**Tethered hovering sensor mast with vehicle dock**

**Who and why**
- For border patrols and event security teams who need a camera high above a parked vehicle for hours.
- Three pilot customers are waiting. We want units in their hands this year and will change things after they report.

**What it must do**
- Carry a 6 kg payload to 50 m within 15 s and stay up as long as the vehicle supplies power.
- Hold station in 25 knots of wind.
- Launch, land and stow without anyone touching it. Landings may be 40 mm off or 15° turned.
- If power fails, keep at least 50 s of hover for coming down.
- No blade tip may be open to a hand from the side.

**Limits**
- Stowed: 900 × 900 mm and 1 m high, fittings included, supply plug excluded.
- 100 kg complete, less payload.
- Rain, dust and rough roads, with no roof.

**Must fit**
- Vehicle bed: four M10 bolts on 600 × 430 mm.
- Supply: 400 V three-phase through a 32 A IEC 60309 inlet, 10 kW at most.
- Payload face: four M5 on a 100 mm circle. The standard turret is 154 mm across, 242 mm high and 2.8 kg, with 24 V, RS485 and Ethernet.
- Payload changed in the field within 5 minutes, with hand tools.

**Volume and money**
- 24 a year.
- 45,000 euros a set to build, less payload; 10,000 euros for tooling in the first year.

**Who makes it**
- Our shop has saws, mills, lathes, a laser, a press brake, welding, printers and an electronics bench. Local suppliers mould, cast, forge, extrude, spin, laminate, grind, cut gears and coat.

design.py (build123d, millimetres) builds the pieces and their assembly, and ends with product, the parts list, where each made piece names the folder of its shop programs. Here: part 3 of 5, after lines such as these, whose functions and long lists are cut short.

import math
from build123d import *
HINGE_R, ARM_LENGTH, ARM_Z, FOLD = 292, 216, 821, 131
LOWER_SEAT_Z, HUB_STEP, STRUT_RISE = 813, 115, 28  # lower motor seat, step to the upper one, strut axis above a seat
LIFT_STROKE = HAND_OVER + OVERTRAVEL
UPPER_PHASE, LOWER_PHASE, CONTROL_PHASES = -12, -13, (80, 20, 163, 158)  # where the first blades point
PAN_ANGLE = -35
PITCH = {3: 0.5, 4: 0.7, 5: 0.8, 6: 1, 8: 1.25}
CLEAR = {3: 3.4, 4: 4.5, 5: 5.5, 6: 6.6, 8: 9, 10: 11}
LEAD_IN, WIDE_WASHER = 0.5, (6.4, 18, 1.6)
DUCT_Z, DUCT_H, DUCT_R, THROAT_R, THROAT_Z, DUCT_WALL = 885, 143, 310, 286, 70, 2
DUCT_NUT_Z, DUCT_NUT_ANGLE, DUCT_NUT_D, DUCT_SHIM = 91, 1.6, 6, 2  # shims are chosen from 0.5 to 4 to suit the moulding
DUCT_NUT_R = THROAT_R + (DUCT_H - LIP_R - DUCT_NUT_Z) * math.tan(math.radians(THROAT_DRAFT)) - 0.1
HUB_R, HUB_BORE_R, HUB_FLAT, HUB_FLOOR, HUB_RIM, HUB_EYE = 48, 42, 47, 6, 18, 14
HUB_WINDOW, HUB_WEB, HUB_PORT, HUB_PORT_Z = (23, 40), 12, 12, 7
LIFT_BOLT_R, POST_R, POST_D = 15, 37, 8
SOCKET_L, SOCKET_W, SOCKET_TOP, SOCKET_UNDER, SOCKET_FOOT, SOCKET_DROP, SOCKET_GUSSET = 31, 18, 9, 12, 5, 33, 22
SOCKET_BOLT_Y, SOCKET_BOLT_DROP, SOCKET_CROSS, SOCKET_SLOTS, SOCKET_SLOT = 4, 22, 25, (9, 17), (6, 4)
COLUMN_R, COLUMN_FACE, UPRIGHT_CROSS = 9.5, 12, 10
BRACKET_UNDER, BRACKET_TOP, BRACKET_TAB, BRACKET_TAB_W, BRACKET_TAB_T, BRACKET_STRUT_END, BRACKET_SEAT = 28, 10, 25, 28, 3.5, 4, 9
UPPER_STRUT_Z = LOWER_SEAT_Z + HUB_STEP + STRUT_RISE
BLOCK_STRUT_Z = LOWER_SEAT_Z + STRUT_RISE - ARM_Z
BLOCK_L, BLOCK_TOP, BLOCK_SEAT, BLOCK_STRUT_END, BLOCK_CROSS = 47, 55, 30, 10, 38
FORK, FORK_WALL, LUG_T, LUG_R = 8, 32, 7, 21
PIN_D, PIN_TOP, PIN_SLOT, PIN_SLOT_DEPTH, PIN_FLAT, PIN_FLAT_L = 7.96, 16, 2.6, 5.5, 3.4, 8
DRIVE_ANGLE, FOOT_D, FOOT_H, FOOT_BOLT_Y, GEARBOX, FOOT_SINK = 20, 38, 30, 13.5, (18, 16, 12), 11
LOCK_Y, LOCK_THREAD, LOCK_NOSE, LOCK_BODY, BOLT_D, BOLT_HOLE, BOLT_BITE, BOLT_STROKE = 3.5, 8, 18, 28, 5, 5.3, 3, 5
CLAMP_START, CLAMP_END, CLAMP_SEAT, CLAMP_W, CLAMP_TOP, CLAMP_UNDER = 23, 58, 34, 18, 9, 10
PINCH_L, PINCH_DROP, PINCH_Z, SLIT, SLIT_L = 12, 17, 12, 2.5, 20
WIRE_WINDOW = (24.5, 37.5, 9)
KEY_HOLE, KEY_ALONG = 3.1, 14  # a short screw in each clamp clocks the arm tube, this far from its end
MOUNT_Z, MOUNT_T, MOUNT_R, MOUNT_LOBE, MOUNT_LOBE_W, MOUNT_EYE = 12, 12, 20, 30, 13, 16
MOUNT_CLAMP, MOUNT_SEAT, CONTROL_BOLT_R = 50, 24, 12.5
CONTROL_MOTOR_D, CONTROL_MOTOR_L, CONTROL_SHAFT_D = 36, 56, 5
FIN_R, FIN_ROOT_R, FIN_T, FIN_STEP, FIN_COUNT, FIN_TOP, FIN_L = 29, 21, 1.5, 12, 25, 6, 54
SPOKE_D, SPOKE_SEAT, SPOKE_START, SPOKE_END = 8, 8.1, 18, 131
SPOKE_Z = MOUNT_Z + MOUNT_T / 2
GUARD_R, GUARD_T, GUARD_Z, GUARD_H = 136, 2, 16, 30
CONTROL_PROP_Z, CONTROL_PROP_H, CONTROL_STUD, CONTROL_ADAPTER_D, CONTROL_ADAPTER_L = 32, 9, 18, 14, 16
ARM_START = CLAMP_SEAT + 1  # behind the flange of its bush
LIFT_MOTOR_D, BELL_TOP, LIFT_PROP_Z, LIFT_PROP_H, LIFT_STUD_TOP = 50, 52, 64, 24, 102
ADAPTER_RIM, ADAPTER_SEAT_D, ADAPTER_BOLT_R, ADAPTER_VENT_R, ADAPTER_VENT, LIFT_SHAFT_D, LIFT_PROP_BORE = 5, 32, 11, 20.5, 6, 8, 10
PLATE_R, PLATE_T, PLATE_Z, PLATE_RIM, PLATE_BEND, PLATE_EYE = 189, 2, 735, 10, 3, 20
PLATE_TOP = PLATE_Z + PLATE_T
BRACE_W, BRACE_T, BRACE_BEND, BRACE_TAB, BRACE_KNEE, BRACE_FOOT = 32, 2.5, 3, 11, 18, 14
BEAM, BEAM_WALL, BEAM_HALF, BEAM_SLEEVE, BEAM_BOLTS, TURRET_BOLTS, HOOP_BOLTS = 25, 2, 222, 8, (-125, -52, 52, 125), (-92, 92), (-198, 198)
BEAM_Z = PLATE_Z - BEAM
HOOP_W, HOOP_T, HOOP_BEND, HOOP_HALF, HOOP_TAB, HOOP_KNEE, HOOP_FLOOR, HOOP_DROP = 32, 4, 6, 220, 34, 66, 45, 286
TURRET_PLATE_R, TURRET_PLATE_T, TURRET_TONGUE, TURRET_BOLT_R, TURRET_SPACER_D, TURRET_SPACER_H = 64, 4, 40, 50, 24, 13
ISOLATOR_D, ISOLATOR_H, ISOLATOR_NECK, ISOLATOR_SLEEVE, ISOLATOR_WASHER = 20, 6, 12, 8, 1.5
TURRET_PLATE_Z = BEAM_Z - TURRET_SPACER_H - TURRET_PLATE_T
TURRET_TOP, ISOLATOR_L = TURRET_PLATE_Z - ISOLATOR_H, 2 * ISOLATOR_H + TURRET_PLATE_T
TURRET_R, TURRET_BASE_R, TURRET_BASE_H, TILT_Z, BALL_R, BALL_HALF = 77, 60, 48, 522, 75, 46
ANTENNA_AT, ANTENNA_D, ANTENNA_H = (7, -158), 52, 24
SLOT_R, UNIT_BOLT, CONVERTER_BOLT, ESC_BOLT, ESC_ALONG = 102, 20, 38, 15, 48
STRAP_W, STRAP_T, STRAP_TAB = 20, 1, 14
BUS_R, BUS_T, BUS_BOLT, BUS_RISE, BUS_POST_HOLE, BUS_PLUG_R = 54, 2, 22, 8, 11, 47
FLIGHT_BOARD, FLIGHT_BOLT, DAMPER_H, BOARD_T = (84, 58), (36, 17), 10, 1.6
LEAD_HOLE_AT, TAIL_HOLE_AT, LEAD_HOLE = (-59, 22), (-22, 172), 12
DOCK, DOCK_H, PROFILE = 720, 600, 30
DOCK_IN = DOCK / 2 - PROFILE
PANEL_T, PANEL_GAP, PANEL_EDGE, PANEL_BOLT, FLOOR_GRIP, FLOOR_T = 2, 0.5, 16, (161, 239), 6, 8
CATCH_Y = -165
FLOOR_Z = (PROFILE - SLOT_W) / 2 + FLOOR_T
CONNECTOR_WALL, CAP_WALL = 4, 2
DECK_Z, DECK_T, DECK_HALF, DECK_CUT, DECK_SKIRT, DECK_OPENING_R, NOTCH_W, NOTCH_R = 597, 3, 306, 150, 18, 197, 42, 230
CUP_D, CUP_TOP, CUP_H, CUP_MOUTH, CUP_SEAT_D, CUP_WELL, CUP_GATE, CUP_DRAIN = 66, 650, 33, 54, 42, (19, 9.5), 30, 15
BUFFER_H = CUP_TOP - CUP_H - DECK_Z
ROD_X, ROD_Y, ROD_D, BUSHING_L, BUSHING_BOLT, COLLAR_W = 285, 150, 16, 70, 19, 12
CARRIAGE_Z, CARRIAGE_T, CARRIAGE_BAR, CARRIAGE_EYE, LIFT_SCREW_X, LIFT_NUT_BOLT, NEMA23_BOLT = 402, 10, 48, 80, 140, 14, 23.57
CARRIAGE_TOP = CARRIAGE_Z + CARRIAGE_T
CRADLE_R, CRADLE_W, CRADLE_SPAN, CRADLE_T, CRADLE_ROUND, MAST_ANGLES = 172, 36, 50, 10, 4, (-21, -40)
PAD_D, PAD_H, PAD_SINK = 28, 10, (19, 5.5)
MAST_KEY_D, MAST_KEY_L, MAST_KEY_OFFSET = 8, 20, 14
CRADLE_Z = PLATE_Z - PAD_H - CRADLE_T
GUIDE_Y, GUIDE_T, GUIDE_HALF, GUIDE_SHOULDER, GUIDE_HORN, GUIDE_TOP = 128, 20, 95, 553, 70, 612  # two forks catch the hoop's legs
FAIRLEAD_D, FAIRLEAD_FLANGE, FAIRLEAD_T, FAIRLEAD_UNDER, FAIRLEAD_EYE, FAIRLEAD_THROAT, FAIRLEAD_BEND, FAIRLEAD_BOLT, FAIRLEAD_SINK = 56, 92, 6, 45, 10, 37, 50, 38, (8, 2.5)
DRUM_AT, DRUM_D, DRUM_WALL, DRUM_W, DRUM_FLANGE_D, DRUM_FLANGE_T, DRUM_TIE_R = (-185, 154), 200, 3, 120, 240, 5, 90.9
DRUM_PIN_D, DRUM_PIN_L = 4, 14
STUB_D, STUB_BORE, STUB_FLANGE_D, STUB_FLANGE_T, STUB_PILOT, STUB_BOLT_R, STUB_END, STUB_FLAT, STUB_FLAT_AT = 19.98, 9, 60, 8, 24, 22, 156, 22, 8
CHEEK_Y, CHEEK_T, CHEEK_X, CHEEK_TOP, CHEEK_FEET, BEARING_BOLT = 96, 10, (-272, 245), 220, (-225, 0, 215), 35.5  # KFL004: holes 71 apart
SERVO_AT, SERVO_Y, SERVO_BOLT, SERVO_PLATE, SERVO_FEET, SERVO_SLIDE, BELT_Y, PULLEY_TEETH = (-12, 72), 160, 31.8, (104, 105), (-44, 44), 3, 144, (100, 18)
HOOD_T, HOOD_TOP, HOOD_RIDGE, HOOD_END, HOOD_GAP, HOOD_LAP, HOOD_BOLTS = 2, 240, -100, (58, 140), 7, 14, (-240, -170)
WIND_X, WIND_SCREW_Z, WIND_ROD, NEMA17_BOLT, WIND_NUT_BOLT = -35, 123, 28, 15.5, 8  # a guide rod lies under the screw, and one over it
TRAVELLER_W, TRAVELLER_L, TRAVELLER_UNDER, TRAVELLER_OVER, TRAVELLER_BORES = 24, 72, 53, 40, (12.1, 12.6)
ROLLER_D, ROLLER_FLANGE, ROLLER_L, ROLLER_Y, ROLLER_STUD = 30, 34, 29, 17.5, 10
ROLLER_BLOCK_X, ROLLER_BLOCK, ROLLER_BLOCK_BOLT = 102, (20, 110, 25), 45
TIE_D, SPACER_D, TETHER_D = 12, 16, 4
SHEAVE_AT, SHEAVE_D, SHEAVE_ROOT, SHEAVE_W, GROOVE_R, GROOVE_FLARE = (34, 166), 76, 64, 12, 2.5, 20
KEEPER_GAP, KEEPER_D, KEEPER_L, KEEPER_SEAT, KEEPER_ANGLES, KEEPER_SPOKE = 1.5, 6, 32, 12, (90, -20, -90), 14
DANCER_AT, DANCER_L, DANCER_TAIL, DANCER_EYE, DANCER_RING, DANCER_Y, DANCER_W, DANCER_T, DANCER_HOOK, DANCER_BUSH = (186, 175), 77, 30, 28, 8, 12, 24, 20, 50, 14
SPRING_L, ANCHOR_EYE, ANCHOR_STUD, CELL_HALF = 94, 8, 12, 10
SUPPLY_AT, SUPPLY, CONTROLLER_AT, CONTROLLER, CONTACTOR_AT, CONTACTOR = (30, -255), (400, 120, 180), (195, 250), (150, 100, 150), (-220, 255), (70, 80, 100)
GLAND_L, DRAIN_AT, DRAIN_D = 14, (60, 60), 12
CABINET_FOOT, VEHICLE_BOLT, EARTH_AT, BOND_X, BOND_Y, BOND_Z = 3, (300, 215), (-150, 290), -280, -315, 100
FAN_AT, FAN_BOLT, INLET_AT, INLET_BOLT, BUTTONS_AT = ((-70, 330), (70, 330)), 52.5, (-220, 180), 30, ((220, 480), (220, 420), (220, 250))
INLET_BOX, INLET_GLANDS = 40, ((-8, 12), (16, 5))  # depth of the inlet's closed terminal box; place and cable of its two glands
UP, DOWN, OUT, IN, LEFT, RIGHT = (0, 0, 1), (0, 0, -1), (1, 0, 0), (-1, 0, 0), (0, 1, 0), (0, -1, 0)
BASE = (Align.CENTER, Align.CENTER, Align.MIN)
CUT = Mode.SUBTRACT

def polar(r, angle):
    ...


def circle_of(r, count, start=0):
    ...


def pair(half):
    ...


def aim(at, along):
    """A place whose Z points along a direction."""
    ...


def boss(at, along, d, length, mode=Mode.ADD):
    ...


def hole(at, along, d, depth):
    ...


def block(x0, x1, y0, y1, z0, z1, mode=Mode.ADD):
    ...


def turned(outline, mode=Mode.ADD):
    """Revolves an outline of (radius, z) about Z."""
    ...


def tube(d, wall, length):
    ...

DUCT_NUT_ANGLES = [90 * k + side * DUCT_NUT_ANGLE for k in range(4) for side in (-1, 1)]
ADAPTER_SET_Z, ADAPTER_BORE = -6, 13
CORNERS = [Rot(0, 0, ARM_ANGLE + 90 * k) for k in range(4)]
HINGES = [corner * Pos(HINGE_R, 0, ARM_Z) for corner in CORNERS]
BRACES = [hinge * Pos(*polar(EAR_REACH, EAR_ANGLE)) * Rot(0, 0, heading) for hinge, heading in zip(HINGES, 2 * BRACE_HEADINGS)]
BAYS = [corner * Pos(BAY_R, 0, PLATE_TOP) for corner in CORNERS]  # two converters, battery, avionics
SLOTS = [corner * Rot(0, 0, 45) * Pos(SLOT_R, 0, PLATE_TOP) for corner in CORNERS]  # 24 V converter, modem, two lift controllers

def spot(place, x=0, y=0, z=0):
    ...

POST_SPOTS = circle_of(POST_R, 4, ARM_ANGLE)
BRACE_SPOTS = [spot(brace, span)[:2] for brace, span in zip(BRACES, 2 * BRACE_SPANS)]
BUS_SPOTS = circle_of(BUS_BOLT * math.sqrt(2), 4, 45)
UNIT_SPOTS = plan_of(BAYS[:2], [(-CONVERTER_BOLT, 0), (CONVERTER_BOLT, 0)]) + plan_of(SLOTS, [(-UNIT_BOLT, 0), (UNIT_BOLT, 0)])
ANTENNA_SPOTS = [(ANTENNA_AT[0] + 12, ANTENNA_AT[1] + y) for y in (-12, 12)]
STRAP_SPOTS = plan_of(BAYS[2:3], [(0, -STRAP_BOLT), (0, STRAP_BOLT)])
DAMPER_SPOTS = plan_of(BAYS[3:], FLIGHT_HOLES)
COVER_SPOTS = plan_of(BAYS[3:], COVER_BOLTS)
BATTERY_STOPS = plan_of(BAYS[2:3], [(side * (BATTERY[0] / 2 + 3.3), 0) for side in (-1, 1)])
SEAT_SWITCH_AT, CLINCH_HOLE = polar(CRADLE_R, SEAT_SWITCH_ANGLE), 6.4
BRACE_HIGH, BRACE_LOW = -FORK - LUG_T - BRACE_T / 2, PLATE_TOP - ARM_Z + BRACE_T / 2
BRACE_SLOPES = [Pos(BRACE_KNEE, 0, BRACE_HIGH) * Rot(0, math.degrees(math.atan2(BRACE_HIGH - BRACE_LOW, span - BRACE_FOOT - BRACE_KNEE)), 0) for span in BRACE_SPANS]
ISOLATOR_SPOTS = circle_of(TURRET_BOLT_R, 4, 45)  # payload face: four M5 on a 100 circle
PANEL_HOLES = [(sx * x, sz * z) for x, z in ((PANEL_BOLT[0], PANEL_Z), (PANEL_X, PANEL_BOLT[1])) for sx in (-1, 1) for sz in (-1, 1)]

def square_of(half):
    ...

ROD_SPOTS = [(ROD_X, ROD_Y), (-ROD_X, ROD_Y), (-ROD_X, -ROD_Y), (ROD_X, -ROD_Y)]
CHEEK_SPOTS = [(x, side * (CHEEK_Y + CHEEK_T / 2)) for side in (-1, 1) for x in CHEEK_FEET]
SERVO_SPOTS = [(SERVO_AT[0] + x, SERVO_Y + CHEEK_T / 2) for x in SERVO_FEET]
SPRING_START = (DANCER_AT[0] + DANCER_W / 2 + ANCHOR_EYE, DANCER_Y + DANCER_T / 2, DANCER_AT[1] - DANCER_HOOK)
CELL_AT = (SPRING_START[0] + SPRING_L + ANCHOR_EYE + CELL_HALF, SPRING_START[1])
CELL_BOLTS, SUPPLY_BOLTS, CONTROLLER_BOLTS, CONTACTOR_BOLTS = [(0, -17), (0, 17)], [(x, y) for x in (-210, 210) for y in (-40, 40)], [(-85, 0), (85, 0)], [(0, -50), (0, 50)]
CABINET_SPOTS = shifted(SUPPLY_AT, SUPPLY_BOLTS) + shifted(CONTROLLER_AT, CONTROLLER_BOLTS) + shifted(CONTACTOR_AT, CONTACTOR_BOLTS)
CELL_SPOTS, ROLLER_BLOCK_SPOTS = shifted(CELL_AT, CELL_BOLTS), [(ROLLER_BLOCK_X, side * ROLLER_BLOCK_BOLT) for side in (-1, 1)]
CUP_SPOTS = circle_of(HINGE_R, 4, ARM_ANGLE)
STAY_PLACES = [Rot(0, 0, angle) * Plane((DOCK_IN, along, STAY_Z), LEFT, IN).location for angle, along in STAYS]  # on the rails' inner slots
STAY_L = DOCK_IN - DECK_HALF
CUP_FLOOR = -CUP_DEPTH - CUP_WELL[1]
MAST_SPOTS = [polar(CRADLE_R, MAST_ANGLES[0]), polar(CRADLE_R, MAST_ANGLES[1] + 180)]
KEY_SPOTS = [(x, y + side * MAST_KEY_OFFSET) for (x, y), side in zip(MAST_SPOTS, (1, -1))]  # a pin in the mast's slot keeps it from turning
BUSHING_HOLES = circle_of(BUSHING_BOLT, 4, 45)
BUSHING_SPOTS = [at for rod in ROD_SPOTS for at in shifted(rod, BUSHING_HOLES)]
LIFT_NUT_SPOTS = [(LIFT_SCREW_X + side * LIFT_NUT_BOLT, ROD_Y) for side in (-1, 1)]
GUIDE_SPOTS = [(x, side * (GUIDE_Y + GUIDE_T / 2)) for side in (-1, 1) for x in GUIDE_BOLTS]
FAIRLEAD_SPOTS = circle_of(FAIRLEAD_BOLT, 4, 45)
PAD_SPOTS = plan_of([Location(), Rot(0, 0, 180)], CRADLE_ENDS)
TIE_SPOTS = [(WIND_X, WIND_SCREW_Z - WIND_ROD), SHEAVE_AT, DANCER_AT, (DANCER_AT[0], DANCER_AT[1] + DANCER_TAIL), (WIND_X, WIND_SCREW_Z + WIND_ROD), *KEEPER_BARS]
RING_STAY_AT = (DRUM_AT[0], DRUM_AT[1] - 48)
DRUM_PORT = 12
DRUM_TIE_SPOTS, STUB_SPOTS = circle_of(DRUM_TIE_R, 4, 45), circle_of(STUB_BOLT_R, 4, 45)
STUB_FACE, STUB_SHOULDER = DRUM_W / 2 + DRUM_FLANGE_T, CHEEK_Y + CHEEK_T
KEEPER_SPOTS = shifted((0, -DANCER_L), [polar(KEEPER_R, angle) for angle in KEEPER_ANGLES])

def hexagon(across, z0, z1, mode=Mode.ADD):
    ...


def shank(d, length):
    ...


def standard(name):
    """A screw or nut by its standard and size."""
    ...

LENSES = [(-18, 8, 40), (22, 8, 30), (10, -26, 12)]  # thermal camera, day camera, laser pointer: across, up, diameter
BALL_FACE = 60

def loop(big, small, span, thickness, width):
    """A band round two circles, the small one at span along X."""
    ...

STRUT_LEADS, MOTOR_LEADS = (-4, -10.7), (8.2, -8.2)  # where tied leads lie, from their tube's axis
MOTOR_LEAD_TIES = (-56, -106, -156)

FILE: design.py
def make_roller():
    r, rim = ROLLER_D / 2, ROLLER_FLANGE / 2
    with BuildPart() as roller:  # the flanges of a pair shut the tether in
        turned([(4.02, 1.05), (rim, 1.05), (rim, 3), (r, 5), (r, ROLLER_L - 4), (rim, ROLLER_L - 2), (rim, ROLLER_L), (6.5, ROLLER_L), (6.5, ROLLER_L - 4.05), (4.02, ROLLER_L - 4.05)])
    return roller.part


def make_roller_stud():
    with BuildPart() as stud:
        turned([*shank(6, ROLLER_STUD), (6, 0), (6, 1), (4, 1), (4, ROLLER_L - 4), (6, ROLLER_L - 4), (6, ROLLER_L), (0, ROLLER_L)])
        hexagon(4, ROLLER_L - 3, ROLLER_L, CUT)
    return stud.part


def make_earth_lug():
    with BuildPart() as lug:
        tube(12, 2.8, 1)
        block(4, 16, -3, 3, 0, 1)
        boss((15, 0, 0), UP, 6, 10)
    return lug.part


GUIDE_ROD_L = DECK_Z - DECK_T - FLOOR_Z


def make_guide_rod():
    with BuildPart() as rod:
        Cylinder(ROD_D / 2 - 0.005, GUIDE_ROD_L, align=BASE)
        hole((0, 0, 0), UP, 6, 16)
        hole((0, 0, GUIDE_ROD_L), DOWN, 6, 16)
    return rod.part


def flanged(body_d, length, bore, bolt, bolt_d, flange_t, flange_w):
    """A sleeve with a two-bolt flange on z = 0."""
    with BuildPart() as sleeve:
        with BuildSketch():
            SlotOverall(2 * bolt + flange_w, flange_w)
            Circle(body_d / 2)
        extrude(amount=flange_t)
        boss((0, 0, 0), UP, body_d, length)
        hole((0, 0, 0), UP, bore, length)
        for x, y in pair(bolt):
            hole((x, y, 0), UP, bolt_d, flange_t)
    return sleeve.part


def make_ball_bushing():
    with BuildPart() as bushing:  # LMK16L
        with BuildSketch():
            Rectangle(37, 37)
            Circle(24, mode=Mode.INTERSECT)
            with Locations(BUSHING_HOLES):
                Circle(CLEAR[4] / 2, mode=CUT)
        extrude(amount=6)
        boss((0, 0, 0), UP, 28, BUSHING_L)
        hole((0, 0, 0), UP, ROD_D + 0.03, BUSHING_L)
    return bushing.part


def make_wind_nut():
    with BuildPart() as nut:
        turned([(4.02, 3.5), (11, 3.5), (11, 0), (5.1, 0), (5.1, -11.5), (4.02, -11.5)])
        for y in (-WIND_NUT_BOLT, WIND_NUT_BOLT):
            hole((0, y, 0), UP, CLEAR[3], 3.5)
    return nut.part


def square_motor(side, length, pilot, shaft, bolt, bolt_d, flange=0):
    """A motor behind its face on z = 0. With a flange, its screws pass through; without, the face is tapped."""
    with BuildPart() as motor:
        with BuildSketch() as face:
            Rectangle(side, side)
            chamfer(face.vertices(), side / 14)
        extrude(amount=-length)
        boss((0, 0, 0), UP, pilot, 2)
        hole((0, 0, 2), DOWN, shaft + 0.04, length - 2)
        hole((0, 0, -10), DOWN, 0.55 * side, length - 22)
        for x, y in square_of(bolt):
            hole((x, y, 0), DOWN, bolt_d, flange or 5)
            if flange:
                block(x - math.copysign(5, x), 2 * x, y - math.copysign(5, y), 2 * y, -length, -flange, CUT)
    return motor.part


def motor_rotor(side, length, shaft, reach, flat=0):
    with BuildPart() as rotor:
        boss((0, 0, 4.1 - length), UP, shaft, length - 4.1 + reach)
        boss((0, 0, -10.1), DOWN, 0.55 * side - 1, length - 22.2)
        if flat:
            block(shaft / 2 - 1, shaft, -shaft, shaft, reach - flat, reach, CUT)
    return rotor.part


def pulley_r(teeth):
    return teeth * 5 / (2 * math.pi) - 0.57  # HTD 5M: tips lie 0.57 under the pitch line


def make_pulley(teeth, bore, flat):
    r = pulley_r(teeth)
    with BuildPart() as pulley:
        with BuildSketch():
            Circle(r)
            with PolarLocations(r - 0.4, teeth):
                Circle(1.6, mode=CUT)
            if teeth > 50:
                with PolarLocations(0.6 * r, 6):
                    Circle(0.2 * r, mode=CUT)
        extrude(amount=10, both=True)
        if teeth < 50:  # its flanges guide the belt
            for z in (-10, 9):
                boss((0, 0, z), UP, 2 * r + 6, 1)
        with BuildSketch():
            Circle(bore / 2)
            with Locations((flat, 0)):
                Rectangle(bore, bore, align=(Align.MIN, Align.CENTER), mode=CUT)
        extrude(amount=10, both=True, mode=CUT)
        hole((0, 0, 0), OUT, 4, r)
    return pulley.part


def make_belt():
    return loop(*map(pulley_r, PULLEY_TEETH), math.dist(DRUM_AT, SERVO_AT), 2, 15)  # about the drum's axis, X toward the servo


def make_bearing_housing():
    with BuildPart() as housing:  # KFL004
        add(flanged(55, 20, 30.04, BEARING_BOLT, 10, 11, 19))
        hole((0, 0, 6), UP, 38, 8)
    return housing.part


INSERT_SET_Z = 23


def make_bearing_insert():
    with BuildPart() as insert:
        turned([(10, 0), (15, 0), (15, 6.05), (18.9, 6.05), (18.9, 13.95), (15, 13.95), (15, 26), (10, 26)])
        hole((0, 0, INSERT_SET_Z), OUT, 4, 15)
    return insert.part


RING_START = STUB_END - STUB_FLAT
RING_SET_Z = RING_START + 4


def make_slip_ring_rotor():
    with BuildPart() as rotor:  # from the drum's middle
        turned([(10, RING_START), (16, RING_START), (16, RING_START + 14), (18, RING_START + 14), (18, RING_START + 40), (0, RING_START + 40), (0, STUB_END + 12), (4.5, STUB_END + 12), (4.5, STUB_END), (10, STUB_END)])
        block(STUB_FLAT_AT + 0.02, 11, -6.1, 6.1, RING_START, STUB_END)
        hole((0, 0, RING_SET_Z), OUT, 4, 16)
    return rotor.part


def make_slip_ring_stator():
    stay = DRUM_AT[1] - RING_STAY_AT[1]
    with BuildPart() as stator:  # with its torque stay
        turned([(16.02, RING_START + 8), (28, RING_START + 8), (28, RING_START + 48), (0, RING_START + 48), (0, RING_START + 40.1), (18.1, RING_START + 40.1), (18.1, RING_START + 13.9), (16.02, RING_START + 13.9)])
        block(-8, 8, -36, -20, RING_START + 8, RING_START + 11)
        block(-8, 8, -36, -33, STUB_SHOULDER, RING_START + 11)
        block(-8, 8, -stay - 8, -33, STUB_SHOULDER, STUB_SHOULDER + 3)
        hole((0, -stay, STUB_SHOULDER), UP, CLEAR[6], 3)
    return stator.part


def make_collar(bore, outside):
    with BuildPart() as collar:  # DIN 705 A
        tube(outside, (outside - bore) / 2, COLLAR_W)
        hole((0, 0, COLLAR_W / 2), OUT, 6, outside)
    return collar.part


CELL_FOOT, CELL_TOE, CELL_HOOK = 13, 50, SPRING_START[2] - FLOOR_Z


def make_load_cell():
    with BuildPart() as cell:
        block(-CELL_TOE, CELL_HALF, -26, 26, 0, CELL_FOOT)
        block(-CELL_HALF, CELL_HALF, -9, 9, 0, CELL_HOOK + 10)
        for z in (50, 70):
            hole((0, -9, z), LEFT, 12, 18)
        hole((-CELL_HALF, 0, CELL_HOOK), OUT, 6, 2 * CELL_HALF)
        for x, y in CELL_BOLTS:
            hole((x, y, 0), UP, CLEAR[6], CELL_FOOT)
    return cell.part


def make_fan():
    with BuildPart() as fan:
        with BuildSketch():
            RectangleRounded(120, 120, 6)
            Circle(57, mode=CUT)
            Circle(22)
            Rectangle(116, 5)
            Rectangle(5, 116)
            with Locations(square_of(FAN_BOLT)):
                Circle(2.15, mode=CUT)
        extrude(amount=25)
    return fan.part


def make_inlet():
    with BuildPart() as inlet:  # IEC 60309 32 A
        with BuildSketch():
            RectangleRounded(75, 75, 6)
            with Locations(square_of(INLET_BOLT)):
                Circle(CLEAR[5] / 2, mode=CUT)
        extrude(amount=8)
        boss((0, 0, 0), DOWN, 55, INLET_BOX)
        for x, d in INLET_GLANDS:
            boss((x, 0, -INLET_BOX), DOWN, d + 8, GLAND_L - 4)
            boss((x, 0, -INLET_BOX), DOWN, d + 5, GLAND_L)
        boss((0, 0, 0), UP, 63.4, 54)
        boss((0, 0, 54), UP, 72, 10)  # its cap, closed
    return inlet.part


def panel_device(head_d, head_h):
    with BuildPart() as device:
        turned([(0, -40), (11, -40), (11, 0), (14, 0), (14, 3), (head_d / 2, 5), (head_d / 2, head_h - 2), (head_d / 2 - 2, head_h), (0, head_h)])
    return device.part


# ---- Where the copies stand
def on(places, *spots, along=UP):
    """Places at each spot on each of the places; a screw's head points along."""
    return [place * aim(at, along) for place in places for at in spots]


def level(spots, z):
    return [(x, y, z) for x, y in spots]


def tied(place, leads_at):
    """A tie round a tube along Z, turned toward its leads."""
    return place * Rot(0, 0, math.degrees(math.atan2(leads_at[1], leads_at[0])))


def moved(places, *moves):
    return [place * move for place in places for move in moves]


WORLD, FLIP, FRONT, REAR, LYING = [Location()], Rot(180, 0, 0), Rot(90, 0, 0), Rot(-90, 0, 0), Rot(0, 90, 0)
QUARTERS = [Rot(0, 0, 90 * k) for k in range(4)]
DUCT = Pos(0, 0, DUCT_Z) * CORNERS[0]
HUBS = [Pos(0, 0, LOWER_SEAT_Z + k * HUB_STEP) * CORNERS[0] for k in range(2)]
BELLS = [Pos(0, 0, LOWER_SEAT_Z + k * HUB_STEP) * Rot(0, 0, phase) for k, phase in enumerate((LOWER_PHASE, UPPER_PHASE))]
SOCKETS = moved(moved(HUBS, *QUARTERS), Pos(HUB_FLAT, 0, STRUT_RISE))
BRACKETS = moved(CORNERS, Pos(HINGE_R, 0, UPPER_STRUT_Z))
FEET = moved(HINGES, Pos(0, 0, -FORK - LUG_T) * Rot(0, 0, DRIVE_ANGLE))
MOUNTS = moved(HINGES, Pos(ARM_LENGTH, 0, 0))
SPOKES = moved(moved(MOUNTS, *QUARTERS), Pos(0, 0, SPOKE_Z))
SPINNERS = [Pos(spot(mount, z=CONTROL_PROP_Z)) * Rot(0, 0, phase) for mount, phase in zip(MOUNTS, CONTROL_PHASES)]
CONTROL_ESCS = [brace * slope * Pos(ESC_ALONG, 0, -BRACE_T / 2) * FLIP for brace, slope in zip(BRACES, 2 * BRACE_SLOPES)]
LOCKS, ARM_TUBES = on(HINGES, (-FORK_WALL, LOCK_Y, 0), along=IN), moved(HINGES, Pos(ARM_START, 0, 0) * LYING)
TURRET = Pos(0, 0, TILT_Z) * Rot(0, 0, PAN_ANGLE)
SWIVEL_Z = BEAM_Z - HOOP_DROP - HOOP_T / 2
DOCK_CORNERS = moved(QUARTERS, Pos(DOCK_IN, DOCK_IN, PROFILE) * Rot(0, 0, 90) * FLIP) + moved(QUARTERS, Pos(DOCK_IN, DOCK_IN, DOCK_H - PROFILE))
PANEL_Y = DOCK / 2
PANEL_BLOCKS = [Pos(x, PROFILE / 2 - PANEL_Y, DOCK_H / 2 + z) * Rot(0, turn, 0) * Pos(0, 0, -PANEL_EDGE) for (x, z), turn in zip(PANEL_HOLES, (0, 180, 0, 180, 90, 90, -90, -90))]
CATCH = Plane((-DOCK_IN, CATCH_Y, DOCK_H - PROFILE / 2), LEFT, OUT).location
PANEL_EARTHS = moved(QUARTERS, Pos(BOND_X, PANEL_T - PANEL_Y, BOND_Z) * REAR)
FLOOR_EARTHS = [Pos(*EARTH_AT, FLOOR_Z), *moved(QUARTERS, Pos(BOND_X, BOND_Y, FLOOR_Z))]
CUP_WASHERS, PAD_WASHERS = on(WORLD, *level(CUP_SPOTS, CUP_TOP + CUP_FLOOR)), on(WORLD, *level(PAD_SPOTS, PLATE_Z - PAD_SINK[1]))
LEAD_PORTS = [hub * Rot(0, 0, angle) for hub, angle in zip(HUBS, (225, 45))]
UNDER_FLOOR = FLOOR_Z - FLOOR_T
LIFT_MOTOR = Pos(LIFT_SCREW_X, ROD_Y, FLOOR_Z + 72)
DRUM_ENDS = [Pos(DRUM_AT[0], 0, DRUM_AT[1]) * side for side in (FRONT, REAR)]
CHEEKS = [Pos(0, side * (CHEEK_Y + CHEEK_T / 2), 0) * FRONT for side in (-1, 1)]
SERVO = Pos(SERVO_AT[0], SERVO_Y + CHEEK_T, SERVO_AT[1]) * FRONT
WIND_MOTOR = Pos(WIND_X, -CHEEK_Y - CHEEK_T, WIND_SCREW_Z) * REAR
WIND_NUT = Pos(WIND_X, -TRAVELLER_L / 2, WIND_SCREW_Z) * FRONT
ROLLERS = [stand * Pos(0, side * ROLLER_Y) for stand in (Pos(WIND_X, 0, WIND_SCREW_Z - TRAVELLER_UNDER) * FLIP, Pos(ROLLER_BLOCK_X, 0, FLOOR_Z + ROLLER_BLOCK[2])) for side in (-1, 1)]
DRUM_TIES = moved(DRUM_ENDS[1:], *[Rot(0, 0, 45) * quarter for quarter in QUARTERS])
DUCT_NUTS = [DUCT * Rot(0, 0, angle) * aim((DUCT_NUT_R, 0, DUCT_NUT_Z), IN) for angle in DUCT_NUT_ANGLES]
DAMPERS, BUFFERS = on(WORLD, *level(DAMPER_SPOTS, PLATE_TOP)), on(WORLD, *level(CUP_SPOTS, DECK_Z))
SHEAVES = [Pos(x, 0, z) * FRONT for x, z in (SHEAVE_AT, (DANCER_AT[0], DANCER_AT[1] - DANCER_L))]
DANCER = Pos(DANCER_AT[0], DANCER_Y + DANCER_T, DANCER_AT[1]) * FRONT
ANCHORS = [Pos(SPRING_START) * aim((x, 0, 0), along) for x, along in ((-ANCHOR_EYE, OUT), (SPRING_L + ANCHOR_EYE, IN))]
ROD_COLLARS = [Pos(x, y, z) for x, y in ROD_SPOTS[::2] for z in (CARRIAGE_Z - LIFT_STROKE - COLLAR_W, CARRIAGE_TOP + BUSHING_L)]
DANCER_COLLARS = moved([DANCER], Pos(0, 0, -COLLAR_W - 1.2), Pos(0, 0, DANCER_T + 1.2))
FANS = [Pos(x, PANEL_Y - PANEL_T, z) * FRONT for x, z in FAN_AT]
INLET = Pos(INLET_AT[0], PANEL_Y, INLET_AT[1]) * REAR
DEVICES = [Pos(x, PANEL_Y, z) * REAR for x, z in BUTTONS_AT]

PLACES = {
    "Duct": [DUCT],
    "Rivet nut": DUCT_NUTS, "Duct shim": moved(DUCT_NUTS, Pos(0, 0, 1)),
    "Motor hub": HUBS, "Strut socket": SOCKETS, "Duct bracket": BRACKETS, "Hinge block": HINGES,
    "Lower strut": moved(SOCKETS[:4], Pos(SOCKET_FOOT, 0, 0) * LYING), "Upper strut": moved(SOCKETS[4:], Pos(SOCKET_FOOT, 0, 0) * LYING),
    "Upright": moved(HINGES, Pos(0, 0, BLOCK_SEAT)),
    "Lift stator": HUBS, "Lift bearing": moved(HUBS, Pos(0, 0, 2), Pos(0, 0, 39)), "Lift bell": BELLS, "Lift adapter": BELLS,
    "Lower propeller": moved(BELLS[:1], Pos(0, 0, LIFT_PROP_Z)), "Upper propeller": moved(BELLS[1:], Pos(0, 0, LIFT_PROP_Z)),
    "Lift washer": moved(BELLS, Pos(0, 0, LIFT_PROP_Z + LIFT_PROP_H)),
    "Hinge seal": moved(HINGES, Pos(0, 0, -FORK), Pos(0, 0, FORK) * FLIP),
    "Hinge bush": moved(HINGES, Pos(0, 0, -FORK), Pos(0, 0, FORK) * FLIP), "Knuckle": HINGES, "Hinge pin": HINGES,
    "Fold gearmotor": FEET, "Fold output": moved(HINGES, Pos(0, 0, -FORK - LUG_T)), "Foot": FEET,
    "Arm lock": LOCKS, "Lock bolt": LOCKS, "Arm grommet": ARM_TUBES, "Arm bush": ARM_TUBES,
    "Strut tie": [tied(hinge * Pos(-130, 0, BLOCK_STRUT_Z) * Plane.YZ.location, STRUT_LEADS) for hinge in HINGES],
    "Motor lead tie": [tied(BRACKETS[0] * Pos(x, 0, 0) * Plane.YZ.location, MOTOR_LEADS) for x in MOTOR_LEAD_TIES], "Lead conduit": moved(HINGES[:1], Pos(0, 0, BLOCK_TOP)),
    "Arm tube": ARM_TUBES, "Motor mount": MOUNTS,
    "Control motor": moved(MOUNTS, Pos(0, 0, MOUNT_Z)), "Control bearing": moved(MOUNTS, Pos(0, 0, MOUNT_Z - 5), Pos(0, 0, MOUNT_Z - CONTROL_MOTOR_L + 1)),
    "Control rotor": moved(SPINNERS, Pos(0, 0, MOUNT_Z - CONTROL_PROP_Z)), "Finned sleeve": moved(MOUNTS, Pos(0, 0, FIN_TOP - FIN_L)),
    "Spoke": moved(SPOKES, Pos(SPOKE_START, 0, 0) * LYING), "Spoke shoe": SPOKES, "Guard": moved(MOUNTS, Pos(0, 0, GUARD_Z)),
    "Control adapter": SPINNERS, "Left-turning propeller": SPINNERS[::2], "Right-turning propeller": SPINNERS[1::2],
    "Control washer": moved(SPINNERS, Pos(0, 0, CONTROL_PROP_H)), "Dome nut": moved(SPINNERS, Pos(0, 0, CONTROL_PROP_H + 2)),
    "Grommet": moved(HINGES, Pos(sum(WIRE_WINDOW[:2]) / 2, 0, CLAMP_TOP)), "Hub bush": on(LEAD_PORTS, (HUB_R, 0, HUB_PORT_Z), along=OUT), "Plate bush": [Pos(*at, PLATE_TOP) for at in (LEAD_HOLE_AT, TAIL_HOLE_AT)],
    "Beam sleeve": on(WORLD, *[(0, y, BEAM_Z) for y in BEAM_BOLTS + TURRET_BOLTS]), "Clinch nut": [Pos(0, y, PLATE_TOP) for y in TURRET_BOLTS],

    "Seat switch": [Pos(*SEAT_SWITCH_AT, PLATE_TOP)], "Switch nut": [Pos(*SEAT_SWITCH_AT, PLATE_Z) * FLIP],
    "Payload plate": [Pos(0, 0, PLATE_Z)], "Post": on(WORLD, *level(POST_SPOTS, PLATE_TOP)), "Short brace": BRACES[::2], "Long brace": BRACES[1::2],
    "Beam": [Pos(0, 0, BEAM_Z + BEAM / 2)], "Hoop": [Pos(0, 0, BEAM_Z) * QUARTERS[1]],
    "Hoop tie": [Pos(0, HOOP_FLOOR, BEAM_Z - HOOP_DROP) * Rot(-math.degrees(math.atan2(HOOP_HALF - HOOP_FLOOR, HOOP_DROP - HOOP_KNEE)), 0, 0) * Pos(0, 0, along) for along in (30, 230)],
    "Tether swivel": [Pos(0, 0, SWIVEL_Z)], "Swivel nut": [Pos(0, 0, SWIVEL_Z + HOOP_T)],
    "Turret plate": [Pos(0, 0, TURRET_PLATE_Z)], "Turret spacer": [Pos(0, y, BEAM_Z - TURRET_SPACER_H) for y in TURRET_BOLTS],
    "Isolator": on(WORLD, *level(ISOLATOR_SPOTS, TURRET_PLATE_Z), along=DOWN) + on(WORLD, *level(ISOLATOR_SPOTS, TURRET_PLATE_Z + TURRET_PLATE_T)),
    "Isolator sleeve": on(WORLD, *level(ISOLATOR_SPOTS, TURRET_TOP)), "Isolator washer": on(WORLD, *level(ISOLATOR_SPOTS, TURRET_TOP + ISOLATOR_L)),
    "Turret base": [Pos(0, 0, TURRET_TOP)], "Turret yoke": [TURRET], "Turret ball": [TURRET],
    **{name: on([TURRET], (BALL_FACE - 5, y, z), along=OUT) for name, (y, z, d) in zip(("Thermal window", "Day window", "Laser window"), LENSES)},
    "Converter": BAYS[:2], "Battery": BAYS[2:3], "Battery strap": moved(BAYS[2:3], QUARTERS[1]),
    "Avionics converter": SLOTS[:1], "Fibre modem": SLOTS[1:2], "Lift controller": SLOTS[2:], "Rotor controller": CONTROL_ESCS,
    "Antenna": [Pos(*ANTENNA_AT, PLATE_TOP)], "Stand-off": on(WORLD, *level(BUS_SPOTS + BATTERY_STOPS, PLATE_TOP)), "Bus board": [Pos(0, 0, PLATE_TOP + BUS_RISE)],
    "Board damper": DAMPERS, "Damper end": moved(DAMPERS, Location(), Pos(0, 0, DAMPER_H) * FLIP), "Flight board": moved(BAYS[3:], Pos(0, 0, DAMPER_H)), "Avionics cover": BAYS[3:],
    "Rail": [quarter * Pos(-DOCK_IN, -DOCK_IN - PROFILE / 2, z) * LYING for z in (PROFILE / 2, DOCK_H - PROFILE / 2) for quarter in QUARTERS],
    "Corner post": moved(QUARTERS, Pos(DOCK_IN + PROFILE / 2, DOCK_IN + PROFILE / 2, PROFILE)), "Corner connector": DOCK_CORNERS, "Corner cap": DOCK_CORNERS,
    "Side panel": [QUARTERS[k] * Pos(0, PANEL_T - PANEL_Y, DOCK_H / 2) * FRONT for k in (0, 1, 3)], "Rear panel": [Pos(0, PANEL_Y, DOCK_H / 2) * FRONT],
    "Panel block": moved(QUARTERS, *PANEL_BLOCKS), "Slot nut": [CATCH, *STAY_PLACES], "Lid catch": [CATCH], "Deck stay": STAY_PLACES,
    "Earth washer": PANEL_EARTHS + FLOOR_EARTHS, "Earth lug": moved(PANEL_EARTHS + FLOOR_EARTHS, Pos(0, 0, 0.7)), "Wide washer": CUP_WASHERS + PAD_WASHERS,
    "Dock floor": [Pos(0, 0, UNDER_FLOOR)], "Guide rod": on(WORLD, *level(ROD_SPOTS, FLOOR_Z)), "Rod collar": ROD_COLLARS, "Deck": [Pos(0, 0, DECK_Z)],
    "Buffer": BUFFERS, "Buffer end": moved(BUFFERS, Location(), Pos(0, 0, BUFFER_H) * FLIP), "Cup": moved(CORNERS, Pos(HINGE_R, 0, CUP_TOP)),
    "Carriage": [Pos(0, 0, CARRIAGE_Z)], "Ball bushing": [Pos(x, y, CARRIAGE_TOP) for x, y in ROD_SPOTS], "Mast": [Pos(x, y, CARRIAGE_TOP) for x, y in MAST_SPOTS],
    "Mast key": on(WORLD, *level(KEY_SPOTS, CARRIAGE_Z), *level(KEY_SPOTS, CRADLE_Z + CRADLE_T - MAST_KEY_L)),
    "Cradle": [Pos(0, 0, CRADLE_Z) * quarter for quarter in QUARTERS[::2]], "Cradle pad": on(WORLD, *level(PAD_SPOTS, CRADLE_Z + CRADLE_T)),
    "Landing guide": [Pos(0, side * (GUIDE_Y + GUIDE_T / 2), 0) * FRONT for side in (-1, 1)], "Fairlead": [Pos(0, 0, CARRIAGE_TOP)],
    "Lift stepper": [LIFT_MOTOR], "Lift lead screw": [LIFT_MOTOR], "Lift lead nut": [Pos(LIFT_SCREW_X, ROD_Y, CARRIAGE_TOP)],
    "Winch cheek": CHEEKS, "Tie bar": [Pos(x, CHEEK_Y, z) * FRONT for x, z in TIE_SPOTS],
    "Drum core": moved(DRUM_ENDS[1:], Pos(0, 0, -DRUM_W / 2)), "Tether coil": moved(DRUM_ENDS[1:], Pos(0, 0, -DRUM_W / 2)),
    "Drum bush": on(DRUM_ENDS[1:], (DRUM_D / 2 - DRUM_WALL - 0.3, 0, DRUM_PORT - DRUM_W / 2), along=OUT),
    "Drum flange": moved(DRUM_ENDS, Pos(0, 0, DRUM_W / 2)), "Drum tie": moved(DRUM_TIES, Pos(DRUM_TIE_R, 0, -DRUM_W / 2)), "Stub shaft": DRUM_ENDS,
    "Drum pin": on(DRUM_TIES, (DRUM_D / 2 - 0.2 - DRUM_PIN_L, 0, 0), along=OUT),
    "Bearing housing": moved(DRUM_ENDS, Pos(0, 0, STUB_SHOULDER)), "Bearing insert": moved(DRUM_ENDS, Pos(0, 0, STUB_SHOULDER)),
    "Slip ring rotor": DRUM_ENDS[:1], "Slip ring stator": DRUM_ENDS[:1], "Drum pulley": moved(DRUM_ENDS[1:], Pos(0, 0, BELT_Y)),
    "Servo plate": [SERVO * Pos(0, 0, CHEEK_T / 2)], "Winch servo": [SERVO], "Servo rotor": [SERVO], "Servo pulley": [SERVO * Pos(0, 0, SERVO_Y + CHEEK_T - BELT_Y)],
    "Belt": [Pos(DRUM_AT[0], BELT_Y, DRUM_AT[1]) * FRONT * Rot(0, 0, math.degrees(math.atan2(SERVO_AT[1] - DRUM_AT[1], SERVO_AT[0] - DRUM_AT[0])))],
    "Belt hood": [Pos(0, SERVO_Y + HOOD_T, 0) * FRONT], "Spring anchor": ANCHORS,
    "Wind stepper": [WIND_MOTOR], "Wind lead screw": [WIND_MOTOR], "Wind lead nut": [WIND_NUT], "Traveller": [WIND_NUT * Pos(0, 0, -TRAVELLER_L / 2)],
    "Roller": ROLLERS, "Roller stud": ROLLERS, "Roller block": [Pos(ROLLER_BLOCK_X, 0, FLOOR_Z)],
    "Sheave": SHEAVES, "Sheave inner ring": moved(SHEAVES, Pos(0, 0, -4)), "Sheave outer ring": moved(SHEAVES, Pos(0, 0, -4)),
    "Sheave spacer": moved(SHEAVES[:1], Pos(0, 0, 4), Pos(0, 0, -CHEEK_Y)), "Dancer arm": [DANCER], "Dancer collar": DANCER_COLLARS,
    "Dancer bush": moved([DANCER], FLIP, Pos(0, 0, DANCER_T)), "Keeper pin": on([DANCER], *level(KEEPER_SPOTS, DANCER_T - KEEPER_SEAT)),
    "Dancer axle": SHEAVES[1:], "Axle washer": moved(SHEAVES[1:], Pos(0, 0, 4)), "Dancer spring": on(WORLD, SPRING_START, along=OUT),
    "Load cell": [Pos(*CELL_AT, FLOOR_Z)],
    "Ground supply": [Pos(*SUPPLY_AT, FLOOR_Z)], "Dock controller": [Pos(*CONTROLLER_AT, FLOOR_Z)], "Contactor": [Pos(*CONTACTOR_AT, FLOOR_Z)],
    "Fan": FANS, "Mains inlet": [INLET], "Stop button": DEVICES[:1], "Launch button": DEVICES[1:2], "Data socket": DEVICES[2:],
    "Panel nut": moved(DEVICES, Pos(0, 0, -PANEL_T) * FLIP),
}

FASTENERS = {
    "Duct screw": ("ISO7380 M4x14", moved(DUCT_NUTS, Pos(0, 0, 1 + DUCT_SHIM + BRACKET_TAB_T))),
    "Socket screw": ("ISO4762 M3x10", on(SOCKETS, *[(SOCKET_FOOT, y, -SOCKET_BOLT_DROP) for y in (-SOCKET_BOLT_Y, SOCKET_BOLT_Y)], along=OUT)),
    "Strut screw": ("ISO7380 M3x20", on(SOCKETS, (SOCKET_CROSS, 0, SOCKET_TOP)) + on(HINGES, (-BLOCK_CROSS, 0, BLOCK_STRUT_Z + SOCKET_TOP))),
    "Upright screw": ("ISO7380 M3x20", on(HINGES, (-COLUMN_FACE, 0, BLOCK_SEAT + UPRIGHT_CROSS), along=IN) + on(BRACKETS, (-COLUMN_FACE, 0, -BRACKET_SEAT - UPRIGHT_CROSS), along=IN)),
    "Lift motor screw": ("ISO4762 M4x12", on(HUBS, *level(circle_of(LIFT_BOLT_R, 4, 45), -HUB_FLOOR), along=DOWN)),
    "Adapter screw": ("ISO4762 M3x12", on(BELLS, *level(circle_of(ADAPTER_BOLT_R, 4), LIFT_PROP_Z - 4))),
    "Lift propeller nut": ("ISO10511 M8", on(BELLS, (0, 0, LIFT_PROP_Z + LIFT_PROP_H + 2))),
    "Pin set screw": ("ISO4026 M4x10", on(HINGES, (0, PIN_FLAT + 10, 0), along=LEFT)),
    "Foot screw": ("ISO4762 M3x25", on(FEET, (0, -FOOT_BOLT_Y, FOOT_SINK - FOOT_H), (0, FOOT_BOLT_Y, FOOT_SINK - FOOT_H), along=DOWN)),
    "Pinch screw": ("ISO4762 M4x16", on(HINGES, *[(x, CLAMP_W / 2, -PINCH_Z) for x in (CLAMP_END - PINCH_L / 2, ARM_LENGTH - MOUNT_CLAMP + PINCH_L / 2)], along=LEFT)),
    "Key screw": ("ISO7380 M3x4", moved(HINGES, aim((ARM_START + KEY_ALONG, 0, CLAMP_TOP), UP), aim((ARM_LENGTH - MOUNT_SEAT - KEY_ALONG, CLAMP_W / 2, 0), LEFT))),
    "Control motor screw": ("ISO4762 M3x10", on(MOUNTS, *level(circle_of(CONTROL_BOLT_R, 4, 45), MOUNT_Z + MOUNT_T - 6))),
    "Adapter set screw": ("ISO4026 M3x5", on(SPINNERS, (CONTROL_ADAPTER_D / 2, 0, ADAPTER_SET_Z), along=OUT)),
    "Post screw": ("ISO4762 M3x12", on(WORLD, *level(POST_SPOTS, LOWER_SEAT_Z))),
    "Plate screw": ("ISO7380 M3x8", on(WORLD, *level(POST_SPOTS + UNIT_SPOTS + ANTENNA_SPOTS + STRAP_SPOTS, PLATE_Z), along=DOWN)),
    "Strap nut": ("ISO10511 M3", on(WORLD, *level(STRAP_SPOTS, PLATE_TOP + STRAP_T))),
    "Stand-off screw": ("ISO7380 M3x5", on(WORLD, *level(BUS_SPOTS + BATTERY_STOPS + DAMPER_SPOTS, PLATE_Z), along=DOWN)),
    "Board screw": ("ISO7380 M3x5", on(WORLD, *level(BUS_SPOTS, PLATE_TOP + BUS_RISE + BUS_T), *level(DAMPER_SPOTS, PLATE_TOP + DAMPER_H + BOARD_T))),
    "Cover screw": ("TAPPING 2.9x9.5", on(WORLD, *level(COVER_SPOTS, PLATE_Z), along=DOWN)),
    "Controller screw": ("ISO7380 M3x8", on(CONTROL_ESCS, *level(pair(ESC_BOLT), -BRACE_T), along=DOWN)),
    "Ear screw": ("ISO7380 M5x10", on(BRACES, (0, 0, BRACE_HIGH - BRACE_T / 2), along=DOWN)),
    "Brace screw": ("ISO7380 M5x12", on(WORLD, *level(BRACE_SPOTS, PLATE_Z), along=DOWN)),
    "Brace nut": ("ISO10511 M5", on(WORLD, *level(BRACE_SPOTS, PLATE_TOP + BRACE_T))),
    "Beam screw": ("ISO7380 M4x35", on(WORLD, *[(0, y, PLATE_TOP) for y in BEAM_BOLTS])),
    "Beam nut": ("ISO10511 M4", on(WORLD, *[(0, y, BEAM_Z) for y in BEAM_BOLTS], along=DOWN)),
    "Hoop screw": ("ISO7380 M5x16", on(WORLD, *[(0, y, BEAM_Z - HOOP_T) for y in HOOP_BOLTS], along=DOWN)),
    "Hoop nut": ("ISO10511 M5", on(WORLD, *[(0, y, BEAM_Z + BEAM_WALL) for y in HOOP_BOLTS])),
    "Isolator screw": ("ISO7380 M5x25", on(PLACES["Isolator washer"], (0, 0, ISOLATOR_WASHER))),
    "Turret screw": ("ISO4762 M5x50", on(WORLD, *[(0, y, TURRET_PLATE_Z) for y in TURRET_BOLTS], along=DOWN)),
    "Frame screw": ("ISO7380 M6x20", [corner * aim([CONNECTOR_WALL if a else PROFILE / 2 for a in along], along) for corner in DOCK_CORNERS for along in (OUT, LEFT, UP)]),
    "Floor screw": ("ISO4762 M6x20", on(WORLD, *level(ROD_SPOTS + CHEEK_SPOTS + SERVO_SPOTS, UNDER_FLOOR), along=DOWN)),
    "Cabinet screw": ("ISO4762 M6x10", on(WORLD, *level(CABINET_SPOTS, FLOOR_Z + CABINET_FOOT))),
    "Cell screw": ("ISO4762 M6x20", on(WORLD, *level(CELL_SPOTS, FLOOR_Z + CELL_FOOT))),
    "Block screw": ("ISO4762 M6x35", on(WORLD, *level(ROLLER_BLOCK_SPOTS, FLOOR_Z + ROLLER_BLOCK[2]))),
    "Hood screw": ("ISO7380 M6x12", on(WORLD, *[(x, CHEEK_Y + CHEEK_T / 2, HOOD_TOP) for x in HOOD_BOLTS])),
    "Deck screw": ("ISO7380 M6x12", on(WORLD, *level(ROD_SPOTS, DECK_Z))),
    "Deck stay screw": ("ISO7380 M4x35", on(STAY_PLACES, (0, 0, STAY_L + DECK_T))),
    "Buffer screw": ("ISO7380 M6x10", on(WORLD, *level(CUP_SPOTS, DECK_Z - DECK_T), along=DOWN)),
    "Cup screw": ("ISO7380 M6x16", on(CUP_WASHERS, (0, 0, WIDE_WASHER[2]))),
    "Collar set screw": ("ISO4026 M6x6", on(ROD_COLLARS, (ROD_D / 2 + 6, 0, COLLAR_W / 2), along=OUT) + on(DANCER_COLLARS, (TIE_D / 2 + 6, 0, COLLAR_W / 2), along=OUT)),
    "Hub set screw": ("ISO4026 M4x6", on(DRUM_ENDS, (STUB_D / 2 + 6, 0, STUB_SHOULDER + INSERT_SET_Z), along=OUT) + on(DRUM_ENDS[:1], (STUB_FLAT_AT + 6, 0, RING_SET_Z), along=OUT)
                      + on(PLACES["Drum pulley"], (STUB_FLAT_AT + 6, 0, 0), along=OUT) + on(PLACES["Servo pulley"], (7 + 6, 0, 0), along=OUT)),
    "Earth screw": ("ISO7380 M6x10", on(FLOOR_EARTHS, (0, 0, 1.7))),
    "Earth stud": ("ISO7380 M6x12", on(PANEL_EARTHS, (0, 0, -PANEL_T), along=DOWN)),
    "Earth nut": ("ISO10511 M6", on(PANEL_EARTHS, (0, 0, 1.7))),
    "Panel screw": ("ISO7380 M4x10", on(PLACES["Panel block"], (0, -PROFILE / 2, PANEL_EDGE), along=RIGHT)),
    "Catch screw": ("ISO7380 M4x8", on([CATCH], (0, 0, 3))),
    "Bushing screw": ("ISO4762 M4x16", on(WORLD, *level(BUSHING_SPOTS + LIFT_NUT_SPOTS, CARRIAGE_TOP + 6))),
    "Mast screw": ("ISO7380 M6x25", on(WORLD, *level(MAST_SPOTS, CARRIAGE_Z), along=DOWN) + on(WORLD, *level(MAST_SPOTS, CRADLE_Z + CRADLE_T))),
    "Pad screw": ("ISO7380 M6x16", on(PAD_WASHERS, (0, 0, WIDE_WASHER[2]))),
    "Guide screw": ("ISO7380 M6x30", on(WORLD, *level(GUIDE_SPOTS, CARRIAGE_Z), along=DOWN)),
    "Lift stepper screw": ("ISO4762 M4x80", on([LIFT_MOTOR], *level(square_of(NEMA23_BOLT), 0))),
    "Tie screw": ("ISO4762 M6x20", on(CHEEKS[:1], *level(TIE_SPOTS, CHEEK_T / 2)) + on(CHEEKS[1:], *level(TIE_SPOTS, -CHEEK_T / 2), along=DOWN)),
    "Drum screw": ("ISO7380 M6x16", on(DRUM_ENDS, *level(DRUM_TIE_SPOTS, STUB_FACE))),
    "Stub screw": ("ISO4762 M5x12", on(DRUM_ENDS, *level(STUB_SPOTS, STUB_FACE + STUB_FLANGE_T))),
    "Bearing screw": ("ISO4762 M8x20", on(DRUM_ENDS, *level(pair(BEARING_BOLT), STUB_SHOULDER + 11))),
    "Stay screw": ("ISO7380 M6x12", on(CHEEKS[:1], (*RING_STAY_AT, CHEEK_T / 2 + 3))),
    "Servo screw": ("ISO4762 M5x25", on([SERVO], *level(square_of(SERVO_BOLT), -8), along=DOWN)),
    "Servo nut": ("ISO10511 M5", on([SERVO], *level(square_of(SERVO_BOLT), CHEEK_T))),
    "Wind stepper screw": ("ISO4762 M3x14", on([WIND_MOTOR], *level(square_of(NEMA17_BOLT), CHEEK_T))),
    "Wind nut screw": ("ISO4762 M3x10", on([WIND_NUT], (0, -WIND_NUT_BOLT, 3.5), (0, WIND_NUT_BOLT, 3.5))),
    "Axle screw": ("ISO4762 M6x30", on(SHEAVES[1:], (0, 0, 4 + WIDE_WASHER[2]))),
    "Fairlead screw": ("ISO7380 M4x12", on(WORLD, *level(FAIRLEAD_SPOTS, CARRIAGE_TOP + FAIRLEAD_T - FAIRLEAD_SINK[1]))),
    "Fan screw": ("ISO7380 M4x35", on(FANS, *level(square_of(FAN_BOLT), -PANEL_T), along=DOWN)),
    "Fan nut": ("ISO10511 M4", on(FANS, *level(square_of(FAN_BOLT), 25))),
    "Inlet screw": ("ISO7380 M5x20", on([INLET], *level(square_of(INLET_BOLT), 8))),
    "Inlet nut": ("ISO10511 M5", on([INLET], *level(square_of(INLET_BOLT), -PANEL_T), along=DOWN)),
}
PLACES.update({name: places for name, (size, places) in FASTENERS.items()})


def placed(name, piece=None):
    piece = piece or standard(FASTENERS[name][0])
    return [place * piece for place in PLACES[name]]


# ---- Names, ways and cable runs for the product
def every(*names):
    return [f"{name}-{k + 1}" for name in names for k in range(len(PLACES[name]))]


def share(k, *names, of=4):
    """The copies that belong to the k-th of several equal units."""
    return [copy for name in names for copy in every(name)[k * len(PLACES[name]) // of:(k + 1) * len(PLACES[name]) // of]]


def way(place, along):
    return [round(a - b, 5) for a, b in zip(spot(place, *along), spot(place))]


def place_of(copy):
    name, number = copy.rsplit("-", 1)
    return PLACES[name][int(number) - 1]


def put(copies, along=UP, travel=60):
    """Steps that bring copies in from a direction of their own; those that come the same way share a step."""
    steps = {}
    for copy in every(copies) if isinstance(copies, str) else copies:
        steps.setdefault(tuple(way(place_of(copy), along)), []).append(copy)
    return [{"put": some, "from": list(direction), "travel": travel} for direction, some in steps.items()]


def screw_in(copies):
    copies = every(copies) if isinstance(copies, str) else copies
    size = FASTENERS[copies[0].rsplit("-", 1)[0]][0]
    return put(copies, UP, float(size.split("x")[1]) + 2 if "x" in size else 14)


def twist_in(name):
    return [{"put": [copy], "turn": {"at": list(spot(place)), "axis": way(place, UP), "angle": 90}, "from": way(place, UP), "travel": 10} for copy, place in zip(every(name), PLACES[name])]


def group(name, steps, direction, travel):
    return [{"group": name, "steps": steps}, {"put": [f"@{name}"], "from": direction, "travel": travel}]


def made(name, material, finish, **more):
    return {name: {"folder": name.lower().replace(" ", "_"), "material": material, "finish": finish, **more}}


def bought(name, what, finish, grams=None, material=None, threads=None, **more):
    facts = {"finish": finish, "grams": grams, "material": material, "threads": threads}
    return {name: {"bought": what, **{key: value for key, value in facts.items() if value}, **more}}


def thread(d, spots, z0, z1, male=False, pitch=None):
    return [{"male": male, "d": d, "pitch": pitch or PITCH[d], "from": [x, y, z0], "to": [x, y, z1]} for x, y in spots]


def set_thread(r0, r1, z, d=4):
    """A radial thread for a set screw."""
    return [{"male": False, "d": d, "pitch": PITCH[d], "from": [r1, 0, z], "to": [r0, 0, z]}]


ONE, BLACK_RED, PHASES = ["black"], ["black", "red"], ["red", "blue", "black"]


def leg(body, place, *points):
    """Corners of a cable's way, given in a place's own coordinates."""
    return [(body, Vector(spot(place, *point))) for point in points]


def lead(d, colours, corners, radius=None):
    """Cores side by side along straight runs with round corners."""
    spread = 0 if len(colours) == 1 else 0.52 * d / math.sin(math.pi / len(colours))
    radius = radius or 3.6 * d + spread
    ways = [(b - a).normalized() for (_, a), (_, b) in zip(corners, corners[1:])]
    across = ways[0].cross(Vector(*spot(CORNERS[0], 1)) if abs(ways[0].Z) > 0.9 else Vector(UP)).normalized()
    stations = [(*corners[0], ways[0], across)]
    for (body, corner), before, after in zip(corners[1:], ways, ways[1:]):
        turn = before.get_angle(after)
        reach = max(2, radius * math.tan(math.radians(turn) / 2))
        if (corner - before * reach - stations[-1][1]).dot(before) > 0.5:
            stations.append((body, corner - before * reach, before, across))
        if turn > 1:
            across = across.rotate(Axis((0, 0, 0), before.cross(after)), turn)
            stations.append((body, corner + after * reach, after, across))
    if (corners[-1][1] - stations[-1][1]).length > 0.5:
        stations.append((*corners[-1], ways[-1], across))
    return [{"d": d, "finish": f"{colour} rubber",
             "through": [[body, [round(v, 2) for v in at + side.rotate(Axis((0, 0, 0), along), 360 * k / len(colours)) * spread], [round(v, 3) for v in along]] for body, at, along, side in stations]}
            for k, colour in enumerate(colours)]


def round_the_posts(start, end, z, r=BUS_R):
    """A way under the lower hub, from one angle to another."""
    steps = max(1, round(abs(end - start) / 35))
    return leg("aircraft", Location(), *[(*polar(r, start + (end - start) * k / steps), z) for k in range(steps + 1)])
